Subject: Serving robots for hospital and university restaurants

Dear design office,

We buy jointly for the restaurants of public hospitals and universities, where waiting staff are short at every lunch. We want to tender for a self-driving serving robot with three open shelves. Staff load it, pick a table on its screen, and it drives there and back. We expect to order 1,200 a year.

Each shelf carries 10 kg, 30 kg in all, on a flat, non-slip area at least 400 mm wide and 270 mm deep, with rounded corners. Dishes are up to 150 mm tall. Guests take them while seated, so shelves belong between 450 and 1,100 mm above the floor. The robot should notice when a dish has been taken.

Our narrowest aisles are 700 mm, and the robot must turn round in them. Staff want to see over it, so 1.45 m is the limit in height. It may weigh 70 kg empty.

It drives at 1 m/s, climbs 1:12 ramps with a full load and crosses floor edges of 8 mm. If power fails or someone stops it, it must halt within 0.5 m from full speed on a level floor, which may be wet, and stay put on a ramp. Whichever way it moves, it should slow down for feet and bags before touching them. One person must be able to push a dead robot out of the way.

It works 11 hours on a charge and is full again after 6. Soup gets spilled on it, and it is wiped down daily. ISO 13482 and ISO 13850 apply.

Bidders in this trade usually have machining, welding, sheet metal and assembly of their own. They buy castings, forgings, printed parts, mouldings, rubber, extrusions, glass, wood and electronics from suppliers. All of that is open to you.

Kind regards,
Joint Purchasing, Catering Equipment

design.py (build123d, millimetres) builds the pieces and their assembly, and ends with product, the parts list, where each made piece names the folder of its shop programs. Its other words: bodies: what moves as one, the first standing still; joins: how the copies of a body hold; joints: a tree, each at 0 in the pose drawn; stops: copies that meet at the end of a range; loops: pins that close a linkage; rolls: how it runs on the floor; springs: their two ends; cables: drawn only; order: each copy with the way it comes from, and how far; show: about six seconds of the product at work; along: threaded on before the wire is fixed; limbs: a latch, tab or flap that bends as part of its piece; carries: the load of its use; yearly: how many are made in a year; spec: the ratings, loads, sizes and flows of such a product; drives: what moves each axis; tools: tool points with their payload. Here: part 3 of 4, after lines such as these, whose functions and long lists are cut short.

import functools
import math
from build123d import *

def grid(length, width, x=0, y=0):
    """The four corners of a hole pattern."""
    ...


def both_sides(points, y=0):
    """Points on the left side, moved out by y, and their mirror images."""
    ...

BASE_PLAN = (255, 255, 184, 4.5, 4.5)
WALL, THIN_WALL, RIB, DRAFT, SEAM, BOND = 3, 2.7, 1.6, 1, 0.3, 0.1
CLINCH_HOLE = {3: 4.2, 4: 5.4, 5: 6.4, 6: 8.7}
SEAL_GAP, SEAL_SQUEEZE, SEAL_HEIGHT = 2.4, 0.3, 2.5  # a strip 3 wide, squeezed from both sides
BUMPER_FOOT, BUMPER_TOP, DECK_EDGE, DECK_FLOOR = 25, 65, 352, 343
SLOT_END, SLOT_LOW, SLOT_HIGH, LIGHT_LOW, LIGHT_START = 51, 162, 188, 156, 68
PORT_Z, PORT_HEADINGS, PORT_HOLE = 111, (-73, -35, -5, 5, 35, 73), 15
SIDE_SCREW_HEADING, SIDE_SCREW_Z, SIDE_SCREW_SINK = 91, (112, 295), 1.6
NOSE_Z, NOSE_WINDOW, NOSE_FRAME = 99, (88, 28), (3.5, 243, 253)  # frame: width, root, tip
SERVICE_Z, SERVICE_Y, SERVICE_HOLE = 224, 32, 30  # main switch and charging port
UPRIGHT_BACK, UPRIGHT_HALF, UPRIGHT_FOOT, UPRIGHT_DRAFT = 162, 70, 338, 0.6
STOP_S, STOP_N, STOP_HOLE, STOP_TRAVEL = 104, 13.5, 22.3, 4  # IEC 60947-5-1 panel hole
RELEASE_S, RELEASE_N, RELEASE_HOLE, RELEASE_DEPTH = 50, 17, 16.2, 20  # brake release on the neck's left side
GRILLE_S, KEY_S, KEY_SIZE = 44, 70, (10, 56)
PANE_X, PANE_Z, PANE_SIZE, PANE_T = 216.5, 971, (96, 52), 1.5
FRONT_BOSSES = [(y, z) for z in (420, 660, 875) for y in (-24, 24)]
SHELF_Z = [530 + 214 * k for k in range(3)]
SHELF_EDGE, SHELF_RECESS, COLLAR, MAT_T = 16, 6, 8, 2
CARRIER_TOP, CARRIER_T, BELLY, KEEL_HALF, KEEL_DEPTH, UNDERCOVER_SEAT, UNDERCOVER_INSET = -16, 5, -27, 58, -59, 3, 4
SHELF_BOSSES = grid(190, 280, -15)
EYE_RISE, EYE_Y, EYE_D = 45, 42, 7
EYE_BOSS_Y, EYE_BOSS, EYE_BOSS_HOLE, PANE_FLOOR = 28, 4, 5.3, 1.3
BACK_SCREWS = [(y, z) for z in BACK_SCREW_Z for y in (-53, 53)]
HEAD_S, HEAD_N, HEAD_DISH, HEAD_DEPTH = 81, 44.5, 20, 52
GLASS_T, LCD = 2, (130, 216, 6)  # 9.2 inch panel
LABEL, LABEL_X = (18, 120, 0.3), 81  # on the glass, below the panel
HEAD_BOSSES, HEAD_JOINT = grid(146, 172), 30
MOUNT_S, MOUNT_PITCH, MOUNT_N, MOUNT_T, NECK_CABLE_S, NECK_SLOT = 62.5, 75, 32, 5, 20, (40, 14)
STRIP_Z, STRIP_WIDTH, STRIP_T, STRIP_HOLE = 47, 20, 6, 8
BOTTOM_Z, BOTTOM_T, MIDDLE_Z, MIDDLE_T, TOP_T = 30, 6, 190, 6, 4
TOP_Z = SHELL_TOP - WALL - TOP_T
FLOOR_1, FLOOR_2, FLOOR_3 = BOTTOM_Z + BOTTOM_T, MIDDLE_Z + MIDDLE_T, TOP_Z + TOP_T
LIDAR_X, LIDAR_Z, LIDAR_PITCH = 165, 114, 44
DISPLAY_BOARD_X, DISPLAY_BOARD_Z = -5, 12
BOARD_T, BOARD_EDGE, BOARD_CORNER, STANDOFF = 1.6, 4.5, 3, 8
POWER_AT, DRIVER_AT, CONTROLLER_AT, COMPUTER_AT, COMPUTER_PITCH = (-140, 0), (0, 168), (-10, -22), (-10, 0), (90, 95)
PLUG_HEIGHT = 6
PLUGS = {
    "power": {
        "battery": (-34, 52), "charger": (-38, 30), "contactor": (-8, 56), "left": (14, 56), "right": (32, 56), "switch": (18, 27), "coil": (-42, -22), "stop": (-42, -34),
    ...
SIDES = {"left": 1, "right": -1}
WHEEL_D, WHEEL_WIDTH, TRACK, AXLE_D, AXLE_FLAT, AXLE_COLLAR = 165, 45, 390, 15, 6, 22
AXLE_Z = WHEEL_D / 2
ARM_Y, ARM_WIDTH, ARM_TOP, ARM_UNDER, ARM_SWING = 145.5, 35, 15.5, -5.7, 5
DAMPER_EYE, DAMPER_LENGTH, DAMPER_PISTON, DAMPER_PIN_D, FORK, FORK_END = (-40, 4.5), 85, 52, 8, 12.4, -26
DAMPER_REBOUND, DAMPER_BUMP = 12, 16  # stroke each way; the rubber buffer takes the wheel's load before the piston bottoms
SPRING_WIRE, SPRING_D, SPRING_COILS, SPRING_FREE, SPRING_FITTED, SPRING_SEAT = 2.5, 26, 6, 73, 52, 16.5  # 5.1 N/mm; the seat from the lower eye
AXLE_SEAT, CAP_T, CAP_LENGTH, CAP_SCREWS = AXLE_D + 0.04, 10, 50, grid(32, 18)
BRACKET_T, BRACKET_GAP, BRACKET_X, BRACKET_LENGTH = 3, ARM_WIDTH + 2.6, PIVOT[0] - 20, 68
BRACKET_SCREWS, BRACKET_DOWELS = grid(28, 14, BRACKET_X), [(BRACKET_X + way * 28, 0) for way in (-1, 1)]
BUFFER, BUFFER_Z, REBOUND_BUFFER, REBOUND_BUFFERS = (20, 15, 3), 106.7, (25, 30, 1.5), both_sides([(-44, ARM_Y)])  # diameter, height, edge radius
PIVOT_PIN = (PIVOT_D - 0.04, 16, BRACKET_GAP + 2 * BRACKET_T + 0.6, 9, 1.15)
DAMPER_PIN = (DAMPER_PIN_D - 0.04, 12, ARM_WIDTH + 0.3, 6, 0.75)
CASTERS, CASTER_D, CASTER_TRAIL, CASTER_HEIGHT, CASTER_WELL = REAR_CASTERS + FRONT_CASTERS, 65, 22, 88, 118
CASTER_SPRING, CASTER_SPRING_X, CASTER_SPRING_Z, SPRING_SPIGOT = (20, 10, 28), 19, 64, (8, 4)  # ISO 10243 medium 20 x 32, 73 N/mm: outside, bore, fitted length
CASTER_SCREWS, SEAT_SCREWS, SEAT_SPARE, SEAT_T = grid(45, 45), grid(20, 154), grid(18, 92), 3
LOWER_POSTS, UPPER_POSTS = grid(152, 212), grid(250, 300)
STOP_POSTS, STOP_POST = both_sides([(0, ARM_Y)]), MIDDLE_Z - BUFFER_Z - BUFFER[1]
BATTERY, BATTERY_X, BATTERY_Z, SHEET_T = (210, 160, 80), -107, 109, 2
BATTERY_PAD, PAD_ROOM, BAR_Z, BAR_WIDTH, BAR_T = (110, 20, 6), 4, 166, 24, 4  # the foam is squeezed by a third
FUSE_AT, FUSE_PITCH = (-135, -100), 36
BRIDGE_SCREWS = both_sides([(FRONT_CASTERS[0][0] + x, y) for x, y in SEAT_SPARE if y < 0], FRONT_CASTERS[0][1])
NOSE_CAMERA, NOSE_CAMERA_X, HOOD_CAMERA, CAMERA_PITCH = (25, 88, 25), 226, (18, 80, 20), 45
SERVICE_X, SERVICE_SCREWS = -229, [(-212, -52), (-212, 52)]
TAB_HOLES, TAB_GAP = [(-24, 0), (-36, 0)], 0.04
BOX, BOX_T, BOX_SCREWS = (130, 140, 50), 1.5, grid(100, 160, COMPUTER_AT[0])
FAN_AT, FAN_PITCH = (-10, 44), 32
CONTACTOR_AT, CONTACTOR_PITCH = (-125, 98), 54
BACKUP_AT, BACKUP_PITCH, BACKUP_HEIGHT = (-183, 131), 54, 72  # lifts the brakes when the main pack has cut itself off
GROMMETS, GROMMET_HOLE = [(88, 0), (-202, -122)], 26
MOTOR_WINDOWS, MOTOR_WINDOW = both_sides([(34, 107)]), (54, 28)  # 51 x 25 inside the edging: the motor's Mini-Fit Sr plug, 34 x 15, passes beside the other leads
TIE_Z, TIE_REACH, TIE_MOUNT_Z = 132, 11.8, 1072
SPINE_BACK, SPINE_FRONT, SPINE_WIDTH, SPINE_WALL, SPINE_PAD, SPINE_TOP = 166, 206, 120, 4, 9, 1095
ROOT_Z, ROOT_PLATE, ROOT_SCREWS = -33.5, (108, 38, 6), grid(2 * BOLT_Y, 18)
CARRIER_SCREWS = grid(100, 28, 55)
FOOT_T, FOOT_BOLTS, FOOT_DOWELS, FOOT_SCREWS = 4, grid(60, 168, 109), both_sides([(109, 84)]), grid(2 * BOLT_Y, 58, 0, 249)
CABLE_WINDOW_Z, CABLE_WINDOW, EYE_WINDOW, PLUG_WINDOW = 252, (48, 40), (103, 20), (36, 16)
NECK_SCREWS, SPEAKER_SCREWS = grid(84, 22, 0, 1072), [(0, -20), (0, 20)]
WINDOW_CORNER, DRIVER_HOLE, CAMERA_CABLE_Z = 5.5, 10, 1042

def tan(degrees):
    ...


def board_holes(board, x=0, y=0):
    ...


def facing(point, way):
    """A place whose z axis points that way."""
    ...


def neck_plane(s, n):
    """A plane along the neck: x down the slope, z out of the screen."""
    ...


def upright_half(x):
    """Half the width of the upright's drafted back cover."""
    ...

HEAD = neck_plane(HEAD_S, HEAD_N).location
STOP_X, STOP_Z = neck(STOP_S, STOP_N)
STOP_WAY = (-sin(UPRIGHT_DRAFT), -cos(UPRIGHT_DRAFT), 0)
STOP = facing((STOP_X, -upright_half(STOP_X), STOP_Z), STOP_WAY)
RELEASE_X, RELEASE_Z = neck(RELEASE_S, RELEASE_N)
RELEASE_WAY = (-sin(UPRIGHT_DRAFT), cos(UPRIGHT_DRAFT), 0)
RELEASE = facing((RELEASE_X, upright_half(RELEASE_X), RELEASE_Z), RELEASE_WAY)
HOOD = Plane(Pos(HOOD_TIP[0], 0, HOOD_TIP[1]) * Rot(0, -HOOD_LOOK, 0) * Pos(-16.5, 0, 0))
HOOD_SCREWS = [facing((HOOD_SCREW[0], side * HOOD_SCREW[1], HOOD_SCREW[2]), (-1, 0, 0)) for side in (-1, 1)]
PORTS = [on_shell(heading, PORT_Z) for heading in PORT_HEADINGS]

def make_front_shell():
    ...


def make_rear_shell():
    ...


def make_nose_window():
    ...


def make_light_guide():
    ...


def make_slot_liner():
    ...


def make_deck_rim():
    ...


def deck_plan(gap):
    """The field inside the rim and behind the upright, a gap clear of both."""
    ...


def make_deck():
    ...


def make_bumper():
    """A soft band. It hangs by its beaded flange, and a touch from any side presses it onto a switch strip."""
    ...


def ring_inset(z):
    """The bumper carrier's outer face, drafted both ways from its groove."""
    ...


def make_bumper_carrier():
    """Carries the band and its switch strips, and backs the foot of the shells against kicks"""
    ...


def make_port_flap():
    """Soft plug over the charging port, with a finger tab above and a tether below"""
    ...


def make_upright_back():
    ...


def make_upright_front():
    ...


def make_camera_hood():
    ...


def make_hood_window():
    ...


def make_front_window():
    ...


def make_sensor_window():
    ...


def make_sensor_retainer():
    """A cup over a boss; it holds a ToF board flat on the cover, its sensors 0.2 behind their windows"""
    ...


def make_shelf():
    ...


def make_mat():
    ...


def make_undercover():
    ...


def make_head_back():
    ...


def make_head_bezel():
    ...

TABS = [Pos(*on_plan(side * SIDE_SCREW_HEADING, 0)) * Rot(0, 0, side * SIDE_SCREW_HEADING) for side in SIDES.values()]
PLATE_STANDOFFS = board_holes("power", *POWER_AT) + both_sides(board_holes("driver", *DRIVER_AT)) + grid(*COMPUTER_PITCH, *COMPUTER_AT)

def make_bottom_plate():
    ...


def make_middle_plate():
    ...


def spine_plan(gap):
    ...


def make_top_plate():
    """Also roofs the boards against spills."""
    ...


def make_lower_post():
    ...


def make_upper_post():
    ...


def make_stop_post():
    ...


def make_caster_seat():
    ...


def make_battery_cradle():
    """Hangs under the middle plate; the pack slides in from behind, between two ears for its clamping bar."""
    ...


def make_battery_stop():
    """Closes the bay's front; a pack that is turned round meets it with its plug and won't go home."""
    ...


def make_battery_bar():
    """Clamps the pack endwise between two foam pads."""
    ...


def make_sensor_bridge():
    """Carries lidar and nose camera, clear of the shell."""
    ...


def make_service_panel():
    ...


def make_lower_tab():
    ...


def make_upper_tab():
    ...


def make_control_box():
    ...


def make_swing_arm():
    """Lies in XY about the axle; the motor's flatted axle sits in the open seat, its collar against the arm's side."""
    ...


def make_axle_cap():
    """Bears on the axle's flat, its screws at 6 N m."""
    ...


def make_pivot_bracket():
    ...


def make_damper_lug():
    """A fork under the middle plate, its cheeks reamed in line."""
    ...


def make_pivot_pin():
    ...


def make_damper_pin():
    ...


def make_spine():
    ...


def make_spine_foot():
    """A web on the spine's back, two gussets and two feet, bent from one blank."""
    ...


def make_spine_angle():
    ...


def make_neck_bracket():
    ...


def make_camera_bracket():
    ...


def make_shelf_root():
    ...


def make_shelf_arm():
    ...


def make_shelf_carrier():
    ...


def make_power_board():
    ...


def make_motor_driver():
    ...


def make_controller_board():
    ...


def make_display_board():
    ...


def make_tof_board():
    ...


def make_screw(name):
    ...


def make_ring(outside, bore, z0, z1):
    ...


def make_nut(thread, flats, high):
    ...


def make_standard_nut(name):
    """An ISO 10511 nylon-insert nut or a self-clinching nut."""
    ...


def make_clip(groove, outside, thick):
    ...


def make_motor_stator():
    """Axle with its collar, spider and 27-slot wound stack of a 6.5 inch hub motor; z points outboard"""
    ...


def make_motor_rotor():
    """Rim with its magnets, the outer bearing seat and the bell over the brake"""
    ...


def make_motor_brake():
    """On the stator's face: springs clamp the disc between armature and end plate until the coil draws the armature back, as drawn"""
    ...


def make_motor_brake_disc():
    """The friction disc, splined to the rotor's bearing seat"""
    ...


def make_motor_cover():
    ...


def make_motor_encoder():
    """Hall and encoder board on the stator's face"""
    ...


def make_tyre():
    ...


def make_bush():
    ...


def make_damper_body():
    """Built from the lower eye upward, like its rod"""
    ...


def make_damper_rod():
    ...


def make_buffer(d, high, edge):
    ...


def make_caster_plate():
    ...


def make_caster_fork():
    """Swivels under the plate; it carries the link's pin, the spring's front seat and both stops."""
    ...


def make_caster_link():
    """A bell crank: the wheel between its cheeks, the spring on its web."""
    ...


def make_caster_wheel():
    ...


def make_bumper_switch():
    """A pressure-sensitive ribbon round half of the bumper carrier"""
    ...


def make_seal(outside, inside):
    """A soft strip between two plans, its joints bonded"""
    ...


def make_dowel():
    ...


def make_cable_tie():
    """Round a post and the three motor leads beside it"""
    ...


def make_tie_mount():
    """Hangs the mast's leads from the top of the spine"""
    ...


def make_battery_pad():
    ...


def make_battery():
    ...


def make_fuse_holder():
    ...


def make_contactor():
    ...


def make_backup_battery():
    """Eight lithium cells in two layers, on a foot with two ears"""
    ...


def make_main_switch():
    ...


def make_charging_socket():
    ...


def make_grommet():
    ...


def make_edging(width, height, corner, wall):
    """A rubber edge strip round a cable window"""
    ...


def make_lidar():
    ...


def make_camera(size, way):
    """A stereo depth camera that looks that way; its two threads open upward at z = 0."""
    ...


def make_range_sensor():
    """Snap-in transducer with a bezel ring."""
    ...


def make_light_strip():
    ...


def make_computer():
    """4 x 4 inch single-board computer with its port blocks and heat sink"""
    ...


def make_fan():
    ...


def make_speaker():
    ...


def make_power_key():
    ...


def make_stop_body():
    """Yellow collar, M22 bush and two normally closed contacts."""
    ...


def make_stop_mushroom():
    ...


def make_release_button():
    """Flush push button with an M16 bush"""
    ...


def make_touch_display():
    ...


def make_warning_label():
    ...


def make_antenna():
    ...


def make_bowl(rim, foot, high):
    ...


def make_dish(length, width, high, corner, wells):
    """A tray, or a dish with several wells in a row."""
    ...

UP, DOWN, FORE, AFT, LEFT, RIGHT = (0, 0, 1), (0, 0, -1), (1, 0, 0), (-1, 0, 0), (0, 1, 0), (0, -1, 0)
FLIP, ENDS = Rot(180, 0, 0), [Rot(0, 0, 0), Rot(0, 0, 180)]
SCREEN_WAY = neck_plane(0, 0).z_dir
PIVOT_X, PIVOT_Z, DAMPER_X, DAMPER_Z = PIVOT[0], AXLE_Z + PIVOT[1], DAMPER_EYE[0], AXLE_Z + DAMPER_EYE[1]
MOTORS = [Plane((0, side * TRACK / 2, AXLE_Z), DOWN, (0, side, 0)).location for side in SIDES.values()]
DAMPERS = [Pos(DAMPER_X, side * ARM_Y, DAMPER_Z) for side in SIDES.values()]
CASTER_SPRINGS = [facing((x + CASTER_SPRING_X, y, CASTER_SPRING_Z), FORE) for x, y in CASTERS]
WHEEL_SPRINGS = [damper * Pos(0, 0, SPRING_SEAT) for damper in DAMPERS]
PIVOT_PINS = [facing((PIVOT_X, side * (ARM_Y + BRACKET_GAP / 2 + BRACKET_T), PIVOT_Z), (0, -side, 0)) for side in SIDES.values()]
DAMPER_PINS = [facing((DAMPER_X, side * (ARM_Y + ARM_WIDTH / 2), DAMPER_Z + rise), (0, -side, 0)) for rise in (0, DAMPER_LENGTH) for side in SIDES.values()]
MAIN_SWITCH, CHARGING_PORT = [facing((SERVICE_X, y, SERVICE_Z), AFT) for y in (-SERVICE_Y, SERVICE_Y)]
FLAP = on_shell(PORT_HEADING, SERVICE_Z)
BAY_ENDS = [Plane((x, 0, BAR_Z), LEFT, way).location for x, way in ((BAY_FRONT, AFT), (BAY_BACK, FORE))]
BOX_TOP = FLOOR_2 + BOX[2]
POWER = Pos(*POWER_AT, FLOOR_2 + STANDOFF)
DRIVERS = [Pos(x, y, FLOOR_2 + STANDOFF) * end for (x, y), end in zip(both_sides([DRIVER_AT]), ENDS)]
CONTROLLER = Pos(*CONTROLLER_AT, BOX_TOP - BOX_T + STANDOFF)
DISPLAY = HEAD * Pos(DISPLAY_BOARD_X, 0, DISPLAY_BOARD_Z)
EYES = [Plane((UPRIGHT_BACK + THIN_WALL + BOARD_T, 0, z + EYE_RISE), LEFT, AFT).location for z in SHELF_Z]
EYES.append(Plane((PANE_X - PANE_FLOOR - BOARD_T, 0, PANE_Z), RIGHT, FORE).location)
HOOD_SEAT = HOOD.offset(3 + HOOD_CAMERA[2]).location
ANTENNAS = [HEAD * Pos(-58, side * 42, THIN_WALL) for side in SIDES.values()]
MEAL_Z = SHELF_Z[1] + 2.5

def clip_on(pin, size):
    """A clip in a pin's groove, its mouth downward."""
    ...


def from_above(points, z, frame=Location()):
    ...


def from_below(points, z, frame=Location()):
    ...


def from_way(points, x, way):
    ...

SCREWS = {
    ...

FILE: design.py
    "hood": ("TAPPING 2.9x13", HOOD_SCREWS),
    "shelf sensors": ("TAPPING 2.2x6.5", [p for eye in EYES[:3] for p in from_below(board_holes("tof"), -EYE_BOSS, eye)]),
    "front sensor": ("TAPPING 2.2x6.5", from_below(board_holes("tof"), -EYE_BOSS, EYES[3])),
    "upright front": ("TAPPING 3.5x13", from_way(FRONT_BOSSES, SPINE_FRONT - SPINE_WALL, AFT)),
    "upright back": ("ISO7380 M3x12", from_way(BACK_SCREWS, UPRIGHT_BACK, AFT)),
    **{f"root {k}": ("ISO7380 M6x16", from_way([(y, z + ROOT_Z + rise) for y, rise in ROOT_SCREWS], SPINE_BACK - ROOT_PLATE[2], AFT)) for k, z in enumerate(SHELF_Z, 1)},
    **{f"carrier {k}": ("ISO7380 M5x10", from_below(CARRIER_SCREWS, z + CARRIER_TOP - CARRIER_T - BRACKET_T)) for k, z in enumerate(SHELF_Z, 1)},
    **{f"shelf {k}": ("TAPPING 3.5x16", from_below(SHELF_BOSSES, z + CARRIER_TOP - CARRIER_T - UNDERCOVER_SEAT)) for k, z in enumerate(SHELF_Z, 1)},
    "head mount": ("ISO7380 M4x8", from_above(grid(MOUNT_PITCH, MOUNT_PITCH), WALL, neck_plane(MOUNT_S, MOUNT_N).location)),
    "display board": ("TAPPING 2.9x9.5", from_above(board_holes("display"), BOARD_T, DISPLAY)),
    "bezel": ("TAPPING 3.5x13", from_below(HEAD_BOSSES, HEAD_JOINT - THIN_WALL, HEAD)),
}
SCREW_PIECES = {size: f"{dict(ISO4762='Cap', ISO7380='Button', FLANGED='Flanged', TAPPING='Tapping')[size.split()[0]]} screw {size.split()[1]}" for size, _ in SCREWS.values()}

# The sets that take nuts: size and grip
NUTS = {
    **{f"caster {k}": ("ISO7040 M6", 3 + SEAT_T) for k in range(1, 5)},
    "seats": ("ISO7040 M6", BOTTOM_T + SEAT_T),
    "tabs": ("ISO10511 M4", MIDDLE_T + 2 * SHEET_T),
    **{f"carrier {k}": ("CLINCH M5", CARRIER_T + BRACKET_T) for k in (1, 2, 3)},
    "battery bar": ("CLINCH M5", BAR_T + SHEET_T),
    "bridge": ("CLINCH M4", SHEET_T + SEAT_T),
    "fan": ("CLINCH M3", 10 + BOX_T),
    "shell sides": ("CLINCH M3", WALL - SIDE_SCREW_SINK + TAB_GAP + SHEET_T),
    "angle to plate": ("CLINCH M6", BRACKET_T + TOP_T),
}
NUT_PIECES = {size: f"{'Clinch' if 'CLINCH' in size else 'Lock'} nut {size.split()[1]}" for size, _ in NUTS.values()}


def nuts(size):
    nut = make_standard_nut(size)
    return [place * FLIP * Pos(0, 0, grip) * nut for use, (kind, grip) in NUTS.items() if kind == size for place in SCREWS[use][1]]


def nuts_of(use):
    size = NUTS[use][0]
    uses = [name for name, (kind, _) in NUTS.items() if kind == size for _ in SCREWS[name][1]]
    return [f"{NUT_PIECES[size]}-{k}" for k, name in enumerate(uses, 1) if name == use]


def screws(size):
    """Every copy of one size."""
    screw = make_screw(size)
    return [place * screw for kind, places in SCREWS.values() if kind == size for place in places]


def screws_of(use):
    """The names of one set's copies."""
    size = SCREWS[use][0]
    uses = [name for name, (kind, places) in SCREWS.items() if kind == size for _ in places]
    return [f"{SCREW_PIECES[size]}-{k}" for k, name in enumerate(uses, 1) if name == use]


def copies(piece, places):
    return [place * piece for place in places]


if __name__ == "__main__":
    sides = SIDES.values()
    casters = from_above(CASTERS, 0)
    shelves = [Pos(0, 0, z) for z in SHELF_Z]
    arm_line = both_sides([(0, ARM_Y)])
    bearings = [motor * Pos(0, 0, z) for motor in MOTORS for z in (-21, 10)]
    assembly = Compound(children=[
        Pos(0, 0, BOTTOM_Z) * make_bottom_plate(),  # Bottom plate-1
        Pos(0, 0, MIDDLE_Z) * make_middle_plate(),  # Middle plate-1
        Pos(0, 0, TOP_Z) * make_top_plate(),  # Top plate-1
        *copies(make_lower_post(), from_above(LOWER_POSTS, FLOOR_1)),  # Lower post
        *copies(make_upper_post(), from_above(UPPER_POSTS, FLOOR_2)),  # Upper post
        *copies(make_caster_seat(), from_above(CASTERS, FLOOR_1)),  # Caster seat
        *copies(make_caster_plate(), casters),  # Caster plate
        *copies(make_caster_fork(), casters),  # Caster fork
        *copies(make_caster_link(), casters),  # Caster link
        *copies(make_ring(*CASTER_SPRING[:2], 0, CASTER_SPRING[2]), CASTER_SPRINGS),  # Caster spring
        *copies(make_caster_wheel(), [facing((x - CASTER_TRAIL, y, CASTER_D / 2), LEFT) for x, y in CASTERS]),  # Caster wheel
        *copies(make_pivot_bracket(), from_above(arm_line, FLOOR_1)),  # Pivot bracket
        *copies(make_dowel(), from_above(both_sides(BRACKET_DOWELS, ARM_Y), BOTTOM_Z) + from_above(FOOT_DOWELS, MIDDLE_Z)),  # Dowel
        *copies(make_pivot_pin(), PIVOT_PINS),  # Pivot pin
        *copies(make_clip(9, 18.5, 1.1), [clip_on(pin, PIVOT_PIN) for pin in PIVOT_PINS]),  # Pivot clip
        *copies(make_swing_arm(), [Pos(0, side * ARM_Y, AXLE_Z) * Rot(90, 0, 0) for side in sides]),  # Swing arm
        *copies(make_bush(), [facing((PIVOT_X, side * ARM_Y + end * ARM_WIDTH / 2, PIVOT_Z), (0, -end, 0)) for side in sides for end in (1, -1)]),  # Bush
        *copies(make_axle_cap(), from_above(arm_line, AXLE_Z - AXLE_FLAT - CAP_T)),  # Axle cap
        *copies(make_motor_stator(), MOTORS),  # Motor stator
        *copies(make_motor_encoder(), MOTORS),  # Motor encoder
        *copies(make_motor_brake(), MOTORS),  # Motor brake
        *copies(make_motor_brake_disc(), MOTORS),  # Motor brake disc
        *copies(make_ring(24.9, AXLE_D, 0, 11), bearings),  # Motor bearing inner ring
        *copies(make_ring(35, 25, 0, 11), bearings),  # Motor bearing outer ring
        *copies(make_motor_rotor(), MOTORS),  # Motor rotor
        *copies(make_motor_cover(), MOTORS),  # Motor cover
        *copies(make_tyre(), MOTORS),  # Tyre
        *copies(make_damper_body(), DAMPERS),  # Damper body
        *copies(make_damper_rod(), DAMPERS),  # Damper rod
        *copies(make_ring(SPRING_D, SPRING_D - 2 * SPRING_WIRE, 0, SPRING_FITTED), WHEEL_SPRINGS),  # Wheel spring
        *copies(make_damper_pin(), DAMPER_PINS),  # Damper pin
        *copies(make_clip(6, 12, 0.7), [clip_on(pin, DAMPER_PIN) for pin in DAMPER_PINS]),  # Damper clip
        *copies(make_damper_lug(), from_above(both_sides([(DAMPER_X, ARM_Y)]), MIDDLE_Z)),  # Damper lug
        *copies(make_stop_post(), from_above(STOP_POSTS, MIDDLE_Z - STOP_POST)),  # Stop post
        *copies(make_buffer(*BUFFER), from_below(STOP_POSTS, MIDDLE_Z - STOP_POST)),  # Buffer
        *copies(make_buffer(*REBOUND_BUFFER), from_above(REBOUND_BUFFERS, FLOOR_1)),  # Rebound buffer
        *copies(make_cable_tie(), from_above(LOWER_POSTS[2:], TIE_Z)),  # Cable tie
        Location() * make_bumper(),  # Bumper-1
        Location() * make_bumper_carrier(),  # Bumper carrier-1
        *copies(make_bumper_switch(), ENDS),  # Bumper switch
        Location() * make_battery_cradle(),  # Battery cradle-1
        Pos(BATTERY_X, 0, BATTERY_Z) * make_battery(),  # Battery-1
        Location() * make_battery_stop(),  # Battery stop-1
        BAY_ENDS[1] * Pos(0, 0, -BAR_T) * make_battery_bar(),  # Battery bar-1
        *copies(make_battery_pad(), BAY_ENDS),  # Battery pad
        Pos(*FUSE_AT, FLOOR_2) * make_fuse_holder(),  # Fuse holder-1
        Location() * make_sensor_bridge(),  # Sensor bridge-1
        Pos(LIDAR_X, 0, LIDAR_Z) * make_lidar(),  # Lidar-1
        Pos(NOSE_CAMERA_X, 0, LIDAR_Z - SHEET_T) * make_camera(NOSE_CAMERA, FORE),  # Nose camera-1
        Location() * make_slot_liner(),  # Slot liner-1
        Location() * make_light_strip(),  # Light strip-1
        Location() * make_service_panel(),  # Service panel-1
        MAIN_SWITCH * make_main_switch(),  # Main switch-1
        CHARGING_PORT * make_charging_socket(),  # Charging socket-1
        *copies(make_nut(22, 24, 4), [MAIN_SWITCH * FLIP * Pos(0, 0, SHEET_T), CHARGING_PORT * FLIP * Pos(0, 0, SHEET_T), STOP * FLIP * Pos(0, 0, THIN_WALL)]),  # Panel nut
        *copies(make_lower_tab(), TABS),  # Lower tab
        *copies(make_upper_tab(), TABS),  # Upper tab
        *copies(make_grommet(), from_above(GROMMETS, MIDDLE_Z)),  # Grommet
        *copies(make_edging(*MOTOR_WINDOW, WINDOW_CORNER, MIDDLE_T), from_above(MOTOR_WINDOWS, MIDDLE_Z)),  # Plate edging
        *copies(make_ring(CLINCH_HOLE[3], 3, 0, MIDDLE_T + STANDOFF), from_above(PLATE_STANDOFFS, MIDDLE_Z)),  # Long standoff
        *copies(make_ring(CLINCH_HOLE[3], 3, 0, STANDOFF), from_above(board_holes("controller"), -STANDOFF, CONTROLLER)),  # Short standoff
        POWER * make_power_board(),  # Power board-1
        *copies(make_motor_driver(), DRIVERS),  # Motor driver
        CONTROLLER * make_controller_board(),  # Controller board-1
        Pos(*COMPUTER_AT, FLOOR_2 + STANDOFF) * make_computer(),  # Computer-1
        Pos(0, 0, FLOOR_2) * make_control_box(),  # Control box-1
        Pos(*FAN_AT, BOX_TOP) * make_fan(),  # Fan-1
        Pos(*CONTACTOR_AT, FLOOR_2) * make_contactor(),  # Contactor-1
        Pos(*BACKUP_AT, FLOOR_2) * make_backup_battery(),  # Backup battery-1
        Location() * make_front_shell(),  # Front shell-1
        Location() * make_rear_shell(),  # Rear shell-1
        Location() * make_light_guide(),  # Light guide-1
        Location() * make_nose_window(),  # Nose window-1
        *copies(make_range_sensor(), PORTS),  # Range sensor
        FLAP * make_port_flap(),  # Port flap-1
        Location() * make_deck_rim(),  # Deck rim-1
        Location() * make_deck(),  # Deck-1
        Pos(0, 0, DECK_EDGE - 0.8 - SEAL_HEIGHT) * make_seal(deck_plan(-SEAL_SQUEEZE), deck_plan(SEAL_GAP + SEAL_SQUEEZE)),  # Deck seal-1
        Pos(0, 0, FLOOR_3 - SEAL_HEIGHT) * make_seal(spine_plan(SEAL_GAP + SEAL_SQUEEZE), spine_plan(-SEAL_SQUEEZE)),  # Spine seal-1
        Location() * make_spine(),  # Spine-1
        Pos(SPINE_FRONT - SPINE_WALL, 0, TIE_MOUNT_Z) * make_tie_mount(),  # Tie mount-1
        Location() * make_spine_foot(),  # Spine foot-1
        Location() * make_spine_angle(),  # Spine angle-1
        Location() * make_neck_bracket(),  # Neck bracket-1
        Plane.YZ.location * Pos(0, CABLE_WINDOW_Z, SPINE_BACK - FOOT_T) * make_edging(*CABLE_WINDOW, WINDOW_CORNER, FOOT_T + SPINE_WALL),  # Foot edging-1
        neck_plane(NECK_CABLE_S, MOUNT_N - MOUNT_T).location * Rot(0, 0, 90) * make_edging(*NECK_SLOT, 6.9, MOUNT_T),  # Neck edging-1
        Location() * make_upright_back(),  # Upright back-1
        Location() * make_upright_front(),  # Upright front-1
        Location() * make_camera_bracket(),  # Camera bracket-1
        HOOD_SEAT * make_camera(HOOD_CAMERA, DOWN),  # Hood camera-1
        Location() * make_camera_hood(),  # Camera hood-1
        HOOD.location * make_hood_window(),  # Hood window-1
        Plane.YZ.location * Pos(0, PANE_Z, PANE_X) * make_front_window(),  # Front window-1
        *copies(make_tof_board(), EYES),  # ToF board
        *copies(make_sensor_retainer(), [p for eye in EYES for p in from_below(board_holes("tof"), 0, eye)]),  # Sensor retainer
        *copies(make_sensor_window(), from_way([(y, z + EYE_RISE) for z in SHELF_Z for y in (-EYE_Y, EYE_Y)], UPRIGHT_BACK, FORE)),  # Sensor window
        neck_plane(GRILLE_S, MOUNT_N - MOUNT_T).location * make_speaker(),  # Speaker-1
        neck_plane(KEY_S, 0).location * make_power_key(),  # Power key-1
        STOP * make_stop_body(),  # Stop switch-1
        STOP * make_stop_mushroom(),  # Stop button-1
        RELEASE * make_release_button(),  # Release button-1
        RELEASE * FLIP * Pos(0, 0, THIN_WALL) * make_nut(16, 19, 3),  # Release nut-1
        *copies(make_shelf_root(), [shelf * Plane.YZ.location * Pos(0, ROOT_Z, SPINE_BACK - ROOT_PLATE[2]) for shelf in shelves]),  # Shelf root
        *copies(make_shelf_arm(), shelves),  # Shelf arm
        *copies(make_shelf_carrier(), [shelf * Pos(0, 0, CARRIER_TOP - CARRIER_T) for shelf in shelves]),  # Shelf carrier
        *copies(make_shelf(), shelves),  # Shelf
        *copies(make_undercover(), shelves),  # Undercover
        *copies(make_mat(), [shelf * Pos(0, 0, -SHELF_RECESS) for shelf in shelves]),  # Mat
        HEAD * make_head_back(),  # Head back-1
        HEAD * make_head_bezel(),  # Head bezel-1
        HEAD * Pos(0, 0, HEAD_DEPTH - GLASS_T) * make_touch_display(),  # Touch display-1
        HEAD * Pos(LABEL_X, 0, HEAD_DEPTH) * make_warning_label(),  # Warning label-1
        DISPLAY * make_display_board(),  # Display board-1
        *copies(make_antenna(), ANTENNAS),  # Antenna
        Pos(-28, 4, SHELF_Z[1]) * make_dish(344, 484, 22, 40, 1),  # Serving tray-1
        Pos(-137, -32, MEAL_Z) * make_dish(112, 326, 32, 10, 3),  # Side dish-1
        *copies(make_bowl(112, 84, 56), from_above([(-103, 184), (26, 180)], MEAL_Z)),  # Soup bowl
        Pos(37, -152, MEAL_Z) * make_bowl(188, 120, 45),  # Rice bowl-1
        Pos(18, 22, MEAL_Z) * make_bowl(124, 84, 32),  # Small bowl-1
        *screws("ISO4762 M6x25"),  # Cap screw M6x25
        *screws("ISO7380 M3x6"),  # Button screw M3x6
        *screws("ISO7380 M3x10"),  # Button screw M3x10
        *screws("ISO7380 M3x12"),  # Button screw M3x12
        *screws("ISO7380 M3x16"),  # Button screw M3x16
        *screws("ISO7380 M4x6"),  # Button screw M4x6
        *screws("ISO7380 M4x8"),  # Button screw M4x8
        *screws("ISO7380 M4x16"),  # Button screw M4x16
        *screws("ISO7380 M5x8"),  # Button screw M5x8
        *screws("ISO7380 M5x10"),  # Button screw M5x10
        *screws("ISO7380 M5x16"),  # Button screw M5x16
        *screws("ISO7380 M6x10"),  # Button screw M6x10
        *screws("ISO7380 M6x12"),  # Button screw M6x12
        *screws("ISO7380 M6x16"),  # Button screw M6x16
        *screws("ISO7380 M6x20"),  # Button screw M6x20
        *screws("FLANGED M6x16"),  # Flanged screw M6x16
        *screws("TAPPING 2.2x6.5"),  # Tapping screw 2.2x6.5
        *screws("TAPPING 2.9x9.5"),  # Tapping screw 2.9x9.5
        *screws("TAPPING 2.9x13"),  # Tapping screw 2.9x13
        *screws("TAPPING 3.5x9.5"),  # Tapping screw 3.5x9.5
        *screws("TAPPING 3.5x13"),  # Tapping screw 3.5x13
        *screws("TAPPING 3.5x16"),  # Tapping screw 3.5x16
        *nuts("ISO10511 M4"),  # Lock nut M4
        *nuts("ISO7040 M6"),  # Lock nut M6
        *nuts("CLINCH M3"),  # Clinch nut M3
        *nuts("CLINCH M4"),  # Clinch nut M4
        *nuts("CLINCH M5"),  # Clinch nut M5
        *nuts("CLINCH M6"),  # Clinch nut M6
    ])


# ---------------------------------------------------------------- Harness


def lead(d, colour, *corners, first="frame"):
    """A cable through corners, each rounded to over three diameters; its first end is on the body named."""
    points = [Vector(c) for c in corners]
    ways = [(b - a).normalized() for a, b in zip(points, points[1:])]
    through = [[first, points[0], ways[0]]]
    for point, a, b in zip(points[1:], ways, ways[1:]):
        reach = 3.2 * d * tan(a.get_angle(b) / 2)
        through += [[first if len(through) == 1 else "frame", point - a * reach, a], ["frame", point + b * reach, b]]
    return {"d": d, "finish": f"{colour} rubber", "through": through + [["frame", points[-1], ways[-1]]]}


def plug(place, board, name, aside=0):
    """The mouth of a board's socket."""
    x, y = PLUGS[board][name]
    return (place * Pos(x + aside, y, -PLUG_HEIGHT if board == "tof" else BOARD_T + PLUG_HEIGHT)).position


def down_to(point, z):
    """The last two corners of a cable that comes along at a height and drops onto a point."""
    point = Vector(point)
    return [Vector(point.X, point.Y, z), point]


def up_from(point, z):
    return down_to(point, z)[::-1]


def in_neck(s, n, y):
    return neck_plane(s, n).from_local_coords((0, y))


def up_spine(x, y, z, top):
    """From the base's ceiling through the foot's window and up the spine."""
    return [(85, y, z), (140, y, CABLE_WINDOW_Z), (x, y, CABLE_WINDOW_Z), (x, y, top)]


def into_head(y, name, n=12):
    """Through the neck bracket's slot to a socket of the display board."""
    socket, lane = plug(DISPLAY, "display", name), 18
    return [in_neck(NECK_CABLE_S, n, y), in_neck(NECK_CABLE_S, HEAD_N + DISPLAY_BOARD_Z + BOARD_T + PLUG_HEIGHT + lane, y), socket + SCREEN_WAY * lane, socket]

def harness():
    power, control = functools.partial(plug, POWER, "power"), functools.partial(plug, CONTROLLER, "controller")
    cx, cy, contactor_top, panel, terminals = *CONTACTOR_AT, FLOOR_2 + 36, SERVICE_X + 24, SERVICE_Z + 9
    fx, fy, fuse_top, gx, gy, outlet = *FUSE_AT, FLOOR_2 + 16, *GROMMETS[-1], BATTERY_X - BATTERY[0] / 2 - 7
    ports_aft, ports_fore, lidar_back, strip = COMPUTER_AT[0] - 51, COMPUTER_AT[0] + 51, LIDAR_X - 30, BASE_PLAN[0] - ring_inset(STRIP_Z)
    (post_x, post_y), riser = LOWER_POSTS[-1], MOTOR_WINDOWS[0][0] + MOTOR_WINDOW[0] / 2 - 8
    cables = [
        lead(6, "red", (outlet, -70, 128), (outlet, -92, 128), (gx + 4, gy + 3, 128), (gx + 4, gy + 3, 240), *down_to((fx - 12, fy, fuse_top), 240)),
        lead(6, "red", *up_from((fx + 12, fy, fuse_top), 266), *down_to(power("battery", -3.6), 266)),
        lead(6, "black", (outlet, -70, 138), (outlet, -92, 138), (gx - 4, gy + 3, 138), (gx - 4, gy + 3, 244), *down_to(power("battery", 3.6), 244)),
        lead(4, "red", *up_from((panel, -SERVICE_Y, terminals), 254), *down_to(power("switch"), 254)),
        lead(4, "black", *up_from((panel, SERVICE_Y, terminals), 254), *down_to(power("charger"), 254)),
        lead(5, "red", *up_from(power("contactor", -3.6), 256), *down_to((cx - 11, cy + 6, contactor_top), 256)),
        lead(5, "red", *up_from(power("contactor", 3.6), 250), *down_to((cx + 11, cy + 6, contactor_top), 250)),
        lead(2.5, "black", *up_from(power("coil"), 242), *down_to((cx, cy - 10, contactor_top), 242)),
        lead(2.5, "red", *up_from(power("backup"), 284), *down_to((*BACKUP_AT, FLOOR_2 + BACKUP_HEIGHT), 284)),
        lead(6, "red", *up_from(power("left"), 264), *down_to(plug(DRIVERS[0], "driver", "supply"), 264)),
        lead(6, "red", *up_from(power("right"), 258), (-90, -130, 258), *down_to(plug(DRIVERS[1], "driver", "supply"), 258)),
        lead(3, "black", *up_from(power("computer"), 231), (-85, 6, 231), (-85, 6, 210), (ports_aft, 6, 210)),
        lead(4, "black", *up_from(power("controller"), 278), *down_to(control("power"), 278)),
        lead(3, "grey", (ports_aft, -22, 210), (-84, -22, 210), (-84, -22, 274), *down_to(control("computer"), 274)),
        lead(2, "black", *up_from(power("fan"), BOX_TOP + 5), (-75, FAN_AT[1], BOX_TOP + 5), (FAN_AT[0] - 20, FAN_AT[1], BOX_TOP + 5)),
        lead(3, "black", *up_from(power("lidar"), 292), (83, -4, 292), (83, -4, 172), (116, -12, 172), (116, -12, 134), (lidar_back, -12, 134)),
        lead(4, "blue", (ports_fore, 5, 216), (91, 5, 216), (91, 5, 176), (119, 12, 176), (119, 12, 134), (lidar_back, 12, 134)),
        lead(3.5, "grey", (ports_fore, 4, 210), (84, 4, 210), (84, 4, 163), (108, 4, 163), (108, 4, NOSE_Z), (NOSE_CAMERA_X - NOSE_CAMERA[0] / 2, 4, NOSE_Z)),
        lead(2.5, "black", (strip, 0, STRIP_Z), (114, 0, STRIP_Z), (114, -3, 166), (92, -3, 166), (92, -3, 272), *down_to(control("front bumper"), 272)),
        lead(2.5, "black", (-strip, 0, STRIP_Z), (-222, 0, STRIP_Z), (-222, 0, 98), (-222, -95, 98), (gx, gy - 6, 98), (gx, gy - 6, 280), *down_to(control("rear bumper"), 280)),
        lead(2, "black", (LIGHT_START, -238.2, 155.5), (58, -239.5, 155.5), (58, -239.5, 136), (96, -228, 136), (96, -140, 144), (riser + 4, -117, 144), (riser + 4, -117, 284), *down_to(control("light"), 284)),
    ]
    for (name, side), driver, ranges in zip(SIDES.items(), DRIVERS, ((6, 5, 4), (1, 2, 3))):
        # A free bend from the axle to the tie on the post takes the arm's travel
        to_brake = [(-80, side * (post_y + 6), 238), (-80, power(f"{name} brake").Y + side * 14, 238), *down_to(power(f"{name} brake"), 238)]
        for d, fore, rise, across, end in (
            (6, 0, -1.5, -2, down_to(plug(driver, "driver", "phases"), 262)),
            (3, 0, 3.1, 3, down_to(plug(driver, "driver", "encoder"), 248)),
            (2.5, 2.8, 1.9, 6, to_brake),
        ):
            x, lane, level = post_x - TIE_REACH + fore, side * (post_y + across), AXLE_Z + rise
            way = [(fore, side * (ARM_Y + 0.5), level), (fore, lane, level), (x, lane, level), (x, lane, 146), (riser, lane, 178), (riser, lane, Vector(end[0]).Z)]
            cables.append(lead(d, "black", *way, *end, first=f"{name} arm"))
        cables.append(lead(3, "grey", *up_from(control(f"{name} bus"), 278), *down_to(plug(driver, "driver", "bus"), 278)))
        # The range sensors' leads keep to the window's outer edge
        detours = ([], [(72, side * 126, 126)], [(202, side * 60, PORT_Z), (100, side * 60, PORT_Z), (riser - 13, side * 90, 126)])
        for k, (number, depth, detour) in enumerate(zip(ranges, (74, 74, 30), detours)):
            start, x, y, z = [(PORTS[number - 1] * Pos(0, 0, -back)).position for back in (24, depth)], riser + (-10, 1, -13)[k], side * 117, 269 + 3 * k
            cables.append(lead(2.5, "grey", *start, *detour, (x, y, 126), (x, y, z), *down_to(control(f"range {number}"), z)))
    top, lane = SPINE_TOP + 2, SPINE_FRONT - SPINE_WALL - 7
    cables += [
        lead(4, "black", *up_from(power("head"), 287), (30, -5, 287), *up_spine(lane, 8, 287, top), *into_head(8, "power")),
        lead(4, "blue", (ports_fore, -20, 212), (66, -20, 212), (66, -20, CABLE_WINDOW_Z), (130, 3, CABLE_WINDOW_Z), (lane, 3, CABLE_WINDOW_Z), (lane, 3, top), *into_head(3, "data")),
        lead(3, "grey", (ports_fore, 20, 212), (66, 20, 212), (66, 20, CABLE_WINDOW_Z), (lane, 15, CABLE_WINDOW_Z), (lane, 15, CAMERA_CABLE_Z), (HOOD_SEAT * Pos(0, 0, 14)).position, HOOD_SEAT.position),
    ]
    for start, z, y, n in ((power("stop"), 282, -5, STOP_N + 4), (control("stop"), 278, -8, STOP_N - 4)):
        turns = [in_neck(s, n, across) for s, across in ((14, -46), (78, -46), (78, -14), (STOP_S, -14), (STOP_S, 38 - upright_half(STOP_X)))]
        cables.append(lead(2.5, "yellow", *up_from(start, z), *up_spine(lane, y, z, top), *turns))
    turns = [in_neck(14, 20, 37), in_neck(KEY_S, 20, 37), in_neck(KEY_S, 20, 20), in_neck(KEY_S, THIN_WALL + 3, 20)]
    cables.append(lead(2.5, "black", *up_from(power("key"), 290), *up_spine(lane, -2, 290, top), *turns))
    turns = [in_neck(s, RELEASE_N, across) for s, across in ((18, 40), (RELEASE_S, 40), (RELEASE_S, upright_half(RELEASE_X) - RELEASE_DEPTH))]
    cables.append(lead(2.5, "red", *up_from(power("release"), 284), *up_spine(lane, 11.5, 284, top), *turns))
    # Each ToF lead hangs in a loop, so that its plugs come 100 out of the spine's windows and are mated before the covers close
    loop, first_eye = (SPINE_BACK + SPINE_FRONT) / 2, plug(EYES[0], "tof", "in")
    feed = [*up_from(control("tof"), 274), *up_spine(loop, -14, 274, 440), (loop, 16, 440), (loop, 16, 380), (loop, 46, 380), (loop, 46, 450)]
    cables.append(lead(4, "grey", *feed, (loop, first_eye.Y, first_eye.Z - 30), (loop, first_eye.Y, first_eye.Z), first_eye))
    for below, above in zip(EYES, EYES[1:]):
        a, b = plug(below, "tof", "out"), plug(above, "tof", "in")
        cables.append(lead(4, "grey", a, (loop, a.Y, a.Z), (loop, a.Y, a.Z - 130), (loop, a.Y + 30, a.Z - 130), (loop, a.Y + 30, b.Z - 70), (loop, b.Y, b.Z - 24), (loop, b.Y, b.Z), b))
    flex = plug(DISPLAY, "display", "panel")
    cables += [
        lead(2, "black", in_neck(GRILLE_S - 14, 16, -8), *into_head(-8, "speaker", 16)),
        lead(3, "grey", flex, flex + SCREEN_WAY * (HEAD_DEPTH - GLASS_T - LCD[2] - DISPLAY_BOARD_Z - BOARD_T - PLUG_HEIGHT)),
    ]
    for name, antenna in zip(SIDES, ANTENNAS):
        socket, feed = plug(DISPLAY, "display", f"{name} antenna") - SCREEN_WAY * 4, (antenna * Pos(0, 0, 1)).position
        cables.append(lead(1.2, "black", socket, socket + SCREEN_WAY * 8, feed + SCREEN_WAY * 20, feed))
    return cables


# ---------------------------------------------------------------- Order of assembly


def several(piece, count, first=1):
    return [f"{piece}-{k}" for k in range(first, first + count)]


def put(what, way=None, travel=60):
    step = {"put": [what] if isinstance(what, str) else what}
    return {**step, "from": list(way), "travel": travel} if way else step


def along_screws(use, names, sense, travel):
    ways = {}
    for name, place in zip(names, SCREWS[use][1]):
        ways.setdefault(tuple(round(sense * v, 5) + 0 for v in Plane(place).z_dir), []).append(name)
    return [put(together, way, travel) for way, together in ways.items()]


def fit_nuts(use):
    return along_screws(use, nuts_of(use), -1, 14)


def drive(use):
    """The steps that drive one set of screws, each along its own axis, and run on their lock nuts."""
    return along_screws(use, screws_of(use), 1, 45) + (fit_nuts(use) if use in NUTS and "CLINCH" not in NUTS[use][0] else [])


def seat_nuts(k):
    """The clinch nuts that hold the sensor bridge on one caster seat."""
    return [name for name, at in zip(nuts_of("bridge"), BRIDGE_SCREWS) if math.dist(at, CASTERS[k - 1]) < CASTER_WELL / 2]


def aside(name, *steps):
    return {"group": name, "steps": list(steps)}


def motor_fixed(k):
    return [f"Motor stator-{k}", f"Motor encoder-{k}", f"Motor brake-{k}", *several("Motor bearing inner ring", 2, 2 * k - 1)]


def motor_turning(k):
    return [f"Motor rotor-{k}", f"Motor cover-{k}", f"Motor brake disc-{k}", f"Tyre-{k}", *several("Motor bearing outer ring", 2, 2 * k - 1)]


def caster(k):
    return [f"Caster {part}-{k}" for part in ("plate", "fork", "link", "spring", "wheel")]


def shelf_steps(k):
    """All screws but the root's go in from below, so the shelves are fitted from the top one down."""
    return [
        aside(f"support {k}", put(f"Shelf root-{k}"), put(f"Shelf arm-{k}", AFT)), put(f"@support {k}", AFT), *drive(f"root {k}"),
        aside(f"carrier {k}", put(f"Shelf carrier-{k}"), *fit_nuts(f"carrier {k}")), put(f"@carrier {k}", UP), *drive(f"carrier {k}"),
        {"put": [f"Shelf-{k}"], "path": [[0, 0, 25], [-480, 0, 0]]}, {"put": [f"Undercover-{k}"], "path": [[0, 0, -45], [-480, 0, 0]]}, *drive(f"shelf {k}"),
    ]


def assembly_order():
    steps = [put("Bottom plate-1"), put(several("Dowel", 4), UP)]
    for k in range(1, 5):
        clinch = [put(seat_nuts(k), DOWN)] if seat_nuts(k) else []
        steps += [aside(f"seat {k}", put(f"Caster seat-{k}"), *clinch, put(caster(k), DOWN), *drive(f"caster {k}")), put(f"@seat {k}", UP, 100)]
    steps += [*drive("seats"), put(several("Pivot bracket", 2), UP), *drive("pivot brackets"), put(several("Rebound buffer", 2), UP)]
    hang_dampers, fit_motors = [], []
    for k, (name, side) in enumerate(SIDES.items(), 1):
        outward = (0, side, 0)
        steps += [
            aside(f"{name} swing arm", put(f"Swing arm-{k}"), put(f"Bush-{2 * k - 1}", LEFT), put(f"Bush-{2 * k}", RIGHT)),
            put(f"@{name} swing arm", UP, 120), put(f"Pivot pin-{k}", outward), put(f"Pivot clip-{k}", UP, 30),
        ]
        hang_dampers += [put([f"Damper body-{k}", f"Damper rod-{k}", f"Wheel spring-{k}"], DOWN), put(f"Damper pin-{k + 2}", outward), put(f"Damper clip-{k + 2}", DOWN, 30)]
        fit_motors += [
            put(f"Damper pin-{k}", outward, 120), put(f"Damper clip-{k}", UP, 30),
            put(motor_fixed(k) + motor_turning(k), DOWN, 150), put(f"Axle cap-{k}", DOWN), *drive(f"{name} cap"),
        ]
    return steps + [
        aside("bumper", put("Bumper carrier-1"), put("Bumper switch-1", FORE, 280), put("Bumper switch-2", AFT, 280), put("Bumper-1", UP)),
        put("@bumper", UP, 120), *drive("bumper"),
        put(several("Lower post", 4), UP, 200), *drive("lower posts"),
        aside("sensors", put("Sensor bridge-1"), put("Lidar-1", UP), *drive("lidar"), put("Nose camera-1", DOWN), *drive("nose camera")),
        put("@sensors", UP, 150), *drive("bridge"),
        aside(
            "middle deck",
            put("Middle plate-1"), put(several("Long standoff", len(PLATE_STANDOFFS)), DOWN), put(several("Grommet", len(GROMMETS)) + several("Plate edging", 2), UP), put(several("Dowel", 2, 5), UP),
            put(several("Damper lug", 2), DOWN), *drive("lugs"), put(several("Upper post", 4), UP), *drive("upper posts"),
            put("Slot liner-1", DOWN), *drive("liner"), put("Light strip-1", FORE, 200),
            put(several("Stop post", 2), DOWN), *drive("stop posts"), put(several("Buffer", 2), DOWN), *hang_dampers,
            put("Service panel-1", UP), *drive("service panel"), put(["Main switch-1", "Charging socket-1"], AFT), put(several("Panel nut", 2), FORE),
            put(several("Upper tab", 2), UP), put(several("Lower tab", 2), DOWN), *fit_nuts("shell sides"), *drive("tabs"),  # the nuts are pressed in beforehand
            put("Fuse holder-1", UP), *drive("fuse"), put("Battery stop-1", DOWN), *drive("battery stop"), put("Battery pad-1", AFT),
            aside("cradle", put("Battery cradle-1"), *fit_nuts("battery bar")), put("@cradle", DOWN, 100), *drive("cradle"),
        ),
        put("@middle deck", UP, 150), *drive("middle plate"),
        *fit_motors, {"put": several("Cable tie", 2), "in_place": "tied"},
        aside("mast", put("Spine-1"), put("Spine foot-1", AFT), *drive("spine"), put("Foot edging-1", AFT), put("Tie mount-1", UP)),
        put("@mast", UP, 120), *drive("foot"),
        put(["Power board-1", "Motor driver-1", "Motor driver-2", "Computer-1", "Contactor-1", "Backup battery-1"], UP, 120), *drive("boards"), *drive("contactor"), *drive("backup battery"),
        aside("box", put("Control box-1"), put(several("Short standoff", 4), DOWN), *fit_nuts("fan"), put(["Fan-1", "Controller board-1"], UP), *drive("fan"), *drive("controller")),
        put("@box", UP, 120), *drive("control box"),
        aside("roof", put("Top plate-1"), *fit_nuts("angle to plate")),
        put("@roof", UP, 820), *drive("top plate"), put("Spine seal-1", UP, 820), put("Spine angle-1", AFT), *drive("angle to spine"), *drive("angle to plate"),
        put("Deck rim-1", UP, 820), *drive("rim"),
        aside("camera", put("Camera bracket-1"), put("Hood camera-1", -HOOD.z_dir), *drive("hood camera")),
        put("@camera", FORE), *drive("camera bracket"),
        aside("neck", put("Neck bracket-1"), put("Neck edging-1", SCREEN_WAY), put("Speaker-1", -SCREEN_WAY), *drive("speaker")),
        put("@neck", FORE, 130), *drive("neck bracket"),
        aside("front cover", put("Upright front-1"), put(["Camera hood-1", "Front window-1"], FORE), *drive("hood"), put("Hood window-1", -HOOD.z_dir), put("ToF board-4", AFT), put(several("Sensor retainer", 2, 7), AFT), *drive("front sensor")),
        put("@front cover", FORE, 150), *drive("upright front"),
        aside(
            "back cover",
            put("Upright back-1"), put(several("Sensor window", 6), AFT), put(several("ToF board", 3), FORE), put(several("Sensor retainer", 6), FORE), *drive("shelf sensors"),
            put(["Stop switch-1", "Stop button-1"], STOP_WAY), put("Panel nut-3", -Vector(STOP_WAY)), put("Power key-1", SCREEN_WAY),
            put("Release button-1", RELEASE_WAY), put("Release nut-1", -Vector(RELEASE_WAY), 30),
        ),
        {"put": ["@back cover"], "path": [[-150, 0, 0], [0, 0, 900]]}, *drive("upright back"),
        put("Battery-1", AFT, 260), aside("bar", put("Battery bar-1"), put("Battery pad-2", FORE)), put("@bar", AFT), *drive("battery bar"),
        aside("nose", put("Front shell-1"), put("Light guide-1", FORE, 200), put("Nose window-1", AFT), *[put(f"Range sensor-{k}", Plane(port).z_dir) for k, port in enumerate(PORTS, 1)]),
        put("@nose", FORE, 280), put("Rear shell-1", AFT, 280), *drive("shell flanges"), *drive("shell sides"), put("Port flap-1", AFT),
        *shelf_steps(3), *shelf_steps(2), *shelf_steps(1),
        aside("deck", put("Deck-1"), put("Deck seal-1", UP)), {"put": ["@deck"], "path": [[0, 0, 55], [-480, 0, 0]]},
        {"put": several("Mat", 3), "path": [[0, 0, 20], [-450, 0, 0]]},
        put("Head back-1", SCREEN_WAY), *drive("head mount"), put(["Display board-1", *several("Antenna", 2)], SCREEN_WAY), *drive("display board"),
        aside("face", put("Head bezel-1"), put("Touch display-1", SCREEN_WAY), put("Warning label-1", SCREEN_WAY)),
        put("@face", SCREEN_WAY), *drive("bezel"),
        {"put": ["Serving tray-1"], "path": [[0, 0, 10], [-420, 0, 0]]}, {"put": DISHES, "path": [[0, 0, 30], [-420, 0, 0]]},
    ]


# ---------------------------------------------------------------- Product


def made(material, finish, *names):
    return {name: {"folder": name.lower().replace(" ", "_"), "material": material, "finish": finish} for name in names}


def bought(name, material, finish, grams, **more):
    return {"bought": name, "material": material, "finish": finish, "grams": grams, **more}


def thread(male, d, pitch, z0, z1, points=((0, 0),)):
    return [{"male": male, "d": d, "pitch": pitch, "from": [x, y, z0], "to": [x, y, z1]} for x, y in points]


def joint(name, kind, on, moves, at, axis, **more):
    return {"name": name, "type": kind, "on": on, "moves": moves, "at": at, "axis": axis, **more}


def seated(copy, place, length, first, second):
    """A coil spring that stands along a place's z axis, from one body to another."""
    return {"copy": copy, "from": [first, place.position], "to": [second, (place * Pos(0, 0, length)).position]}


MOTOR = "6.5 inch brushless hub motor 24 V 150 W, 6 N m, sealed 6202 bearings, Hall sensors, 4096-count encoder and spring-applied brake 5 N m with a 48 ohm coil that lifts it from 18 V"
CASTER = "spring-loaded swivel plate castor 65 mm, 400 N, 166 N preload, 8 mm travel, double ball race, polyurethane tread"
DAMPER = f"coil-over oil damper 0.3 N s/mm, {DAMPER_LENGTH} mm between eyes, {DAMPER_REBOUND + DAMPER_BUMP} mm stroke, spring {SPRING_WIRE} x {SPRING_D} x {SPRING_FREE} free with {SPRING_COILS} active coils"
STOP_SWITCH = "emergency stop switch 22 mm, twist release, 2 NC contacts 24 V 3 A"
SEAL = "self-adhesive soft silicone sealing strip 3 x 2.5"
DISHES = ["Side dish-1", "Soup bowl-1", "Soup bowl-2", "Rice bowl-1", "Small bowl-1"]
NUMBERED_SIDES = [(k, name, side) for k, (name, side) in enumerate(SIDES.items(), 1)]
CAMERA_THREADS = thread(False, 3, 0.5, 0, -6, both_sides([(0, CAMERA_PITCH / 2)]))

product = {
    "name": "Three-shelf restaurant serving robot",
    "yearly": 1200,
    "pieces": {
        **made("PC-ABS V0", "#e9e6e0 plastic", "Front shell", "Rear shell", "Deck rim", "Upright back", "Upright front", "Camera hood", "Head back", "Head bezel"),
        **made("PC-ABS", "#55585a plastic", "Shelf", "Undercover"),
        **made("ABS", "#3c3d3f plastic", "Deck"),
        **made("ABS", "black plastic", "Slot liner", "Bumper carrier", "Sensor retainer"),
        **made("rubber EPDM", "#2e2f32 rubber", "Bumper"),  # 40 Shore A
        **made("acrylic", "#9cf0b4 plastic", "Light guide"),
        **made("PC", "#1a1416 plastic", "Nose window"),
        **made("acrylic", "#1a1416 plastic", "Hood window", "Front window", "Sensor window"),  # infrared passes
        **made("silicone", "#5e6163 rubber", "Mat", "Port flap"),
        **made("mild steel S235", "black paint", "Bottom plate", "Middle plate", "Top plate"),
        **made("structural steel S355", "black paint", "Shelf root", "Shelf arm"),
        **made("structural steel S355", "zinc steel", "Caster seat", "Pivot bracket", "Damper lug", "Axle cap", "Battery bar", "Spine foot", "Spine angle", "Neck bracket"),
        **made("steel DC01", "zinc steel", "Battery cradle", "Battery stop", "Sensor bridge", "Service panel", "Lower tab", "Upper tab", "Camera bracket"),
        **made("aluminium 5052-H32", "aluminium", "Control box"),
        **made("aluminium 6061-T6", "aluminium", "Lower post", "Upper post", "Stop post", "Swing arm", "Shelf carrier"),
        **made("aluminium 6063-T6", "aluminium", "Spine"),
        **made("stainless steel 303", "stainless steel", "Pivot pin", "Damper pin"),
        **made("FR4", "green plastic", "Power board", "Motor driver", "Controller board", "Display board", "ToF board"),
        "Motor stator": bought(MOTOR, "steel", "copper", 915),
        "Motor encoder": bought(MOTOR, "FR4", "green plastic", 15),
        "Motor bearing inner ring": bought(MOTOR, "steel", "steel", 18),
        "Motor bearing outer ring": bought(MOTOR, "steel", "steel", 27),
        "Motor brake": bought(MOTOR, "steel", "blackened steel", 400),
        "Motor brake disc": bought(MOTOR, "bakelite", "#6b625a plastic", 15),
        "Motor rotor": bought(MOTOR, "aluminium", "aluminium", 970),
        "Motor cover": bought(MOTOR, "aluminium", "aluminium", 155),
        "Tyre": bought(MOTOR, "rubber", "black rubber", 440),
        "Caster plate": bought(CASTER, "steel", "zinc steel", 160),
        "Caster fork": bought(CASTER, "steel", "zinc steel", 170),
        "Caster link": bought(CASTER, "steel", "zinc steel", 80),
        "Caster spring": bought(CASTER, "spring steel", "blue paint", 25),
        "Caster wheel": bought(CASTER, "PA6", "#6b625a plastic", 110),
        "Damper body": bought(DAMPER, "steel", "blackened steel", 90),
        "Damper rod": bought(DAMPER, "steel", "chrome", 38),
        "Wheel spring": bought(DAMPER, "spring steel", "red paint", 23),
        "Bush": bought("flanged plain bush 12 x 14 x 12", "acetal (POM)", "grey plastic", 1),
        "Buffer": bought("rubber buffer 20 x 15 with M6 stud", "rubber", "black rubber", 9, threads=thread(True, 6, 1, 0, -6)),
        "Rebound buffer": bought("rubber buffer 25 x 30 with M6 stud", "rubber", "black rubber", 24, threads=thread(True, 6, 1, 0, -6)),
        "Plate edging": bought("rubber grommet strip for a 6 mm wall", "rubber", "black rubber", 3),
        "Grommet": bought("rubber grommet for a 26 mm hole", "rubber", "black rubber", 2),
        "Foot edging": bought("rubber grommet strip for an 8 mm wall", "rubber", "black rubber", 4),
        "Neck edging": bought("rubber grommet strip for a 5 mm wall", "rubber", "black rubber", 2),
        "Battery": bought("lithium-ion battery pack 25.2 V 25 Ah, 50 A peak, with pull strap, protection board, charge control and thermistor", "ABS", "#27406b plastic", 5000),
        "Fuse holder": bought("bolt-down fuse holder with 40 A 58 V slow fuse", "PA6", "black plastic", 30),
        "Contactor": bought("DC contactor 50 A, coil 24 V 2 W", "PBT-GF30", "black plastic", 130),
        "Backup battery": bought("bolt-down lithium battery 24 V 1.4 Ah of eight CR123A cells, not rechargeable, at least 20 V at 1 A, with fuse", "ABS", "#27406b plastic", 150),
        "Main switch": bought("latching main switch 22 mm, 36 V 20 A", "PA6", "black plastic", 40, threads=thread(True, 22, 1, 0, -12)),
        "Charging socket": bought("keyed 3-pin charging socket 22 mm, 30 V 10 A", "zinc", "nickel", 35, threads=thread(True, 22, 1, 0, -12)),
        "Panel nut": bought("panel nut M22x1", "brass", "nickel", 5, threads=thread(False, 22, 1, 0, 4)),
        "Stop switch": bought(STOP_SWITCH, "PA6", "#f0a014 plastic", 45, threads=thread(True, 22, 1, 0, -12)),
        "Stop button": bought(STOP_SWITCH, "PA6", "#c0281e plastic", 10),
        "Release button": bought("momentary flush push button 16 mm, 1 NO contact 36 V 3 A", "stainless steel", "stainless steel", 14, threads=thread(True, 16, 1, 0, -12)),
        "Release nut": bought("panel nut M16x1", "brass", "nickel", 3, threads=thread(False, 16, 1, 0, 3)),
        "Bumper switch": bought("self-adhesive pressure switch strip 20 x 6 x 820, NO with 8k2 end resistor, 30 V 0.1 A", "rubber", "black rubber", 70),
        "Lidar": bought("2D lidar scanner 20 m, 12 V 4 W, Ethernet", "aluminium", "black plastic", 250, threads=thread(False, 3, 0.5, 0, 6, grid(LIDAR_PITCH, LIDAR_PITCH))),
        "Nose camera": bought("stereo depth camera 88 x 25 x 25, USB 5 V 2 W", "aluminium", "dark grey paint", 75, threads=CAMERA_THREADS),
        "Hood camera": bought("stereo depth camera 80 x 18 x 20, USB 5 V 2 W", "aluminium", "dark grey paint", 50, threads=CAMERA_THREADS),
        "Range sensor": bought("snap-in ultrasonic range sensor 15 mm, 5 V 0.1 W", "ABS", "#c9c7c4 plastic", 8),
        "Light strip": bought("self-adhesive RGB LED strip 8 mm, 5 V 2 W", "silicone", "white plastic", 12),
        "Computer": bought("4 x 4 inch single-board computer with heat sink, 12 V 15 W", "aluminium", "dark grey paint", 320),
        "Fan": bought("fan 40 x 10, 12 V 1 W", "PBT-GF30", "black plastic", 15),
        "Speaker": bought("boxed speaker 8 ohm 2 W", "ABS", "black plastic", 45, threads=thread(False, 3, 0.5, 0, -6, SPEAKER_SCREWS)),
        "Power key": bought("self-adhesive capacitive touch key 3.3 V", "PC", "black plastic", 5),
        "Touch display": bought("9.2 inch USB touch display with bonded cover glass, 5 V 4 W", "glass", "#0c0e12 plastic", 480),
        "Warning label": bought("self-adhesive warning label 120 x 18, do not lean on the head", "PC", "#f2c51c plastic", 1),
        "Antenna": bought("self-adhesive Wi-Fi antenna", "FR4", "black plastic", 1),
        "Serving tray": bought("serving tray 480 x 340", "melamine", "#2a2224 plastic", 650, prop=True),
        "Side dish": bought("three-well side dish", "melamine", "#17171a plastic", 260, prop=True),
        "Soup bowl": bought("soup bowl 112", "melamine", "#111114 plastic", 100, prop=True),
        "Rice bowl": bought("rice bowl 188", "melamine", "#111114 plastic", 190, prop=True),
        "Small bowl": bought("small bowl 124", "melamine", "#111114 plastic", 85, prop=True),
        "Battery pad": bought("self-adhesive EPDM foam strip 20 x 6", "foam", "black rubber", 2),
        "Deck seal": bought(SEAL, "silicone", "#3c3d3f rubber", 13),
        "Spine seal": bought(SEAL, "silicone", "#3c3d3f rubber", 3),
        "Cable tie": bought("cable tie 4.8 mm", "PA6", "black plastic", 1),
        "Tie mount": bought("self-adhesive tie mount 25 x 25 with its tie", "PA6", "black plastic", 3),
        "Dowel": {"bought": "ISO2338 4x10"},
        "Pivot clip": {"bought": "DIN6799 9"},
        "Damper clip": {"bought": "DIN6799 6"},
        "Long standoff": {"bought": "STANDOFF M3x14"},
        "Short standoff": {"bought": "STANDOFF M3x8"},
        **{name: {"bought": size} for size, name in (SCREW_PIECES | NUT_PIECES).items() if "FLANGED" not in size},
        "Flanged screw M6x16": bought("flanged button head screw M6 x 16, ISO 7380-2", "steel", "zinc steel", 5, threads=thread(True, 6, 1, 0, -16)),
    },
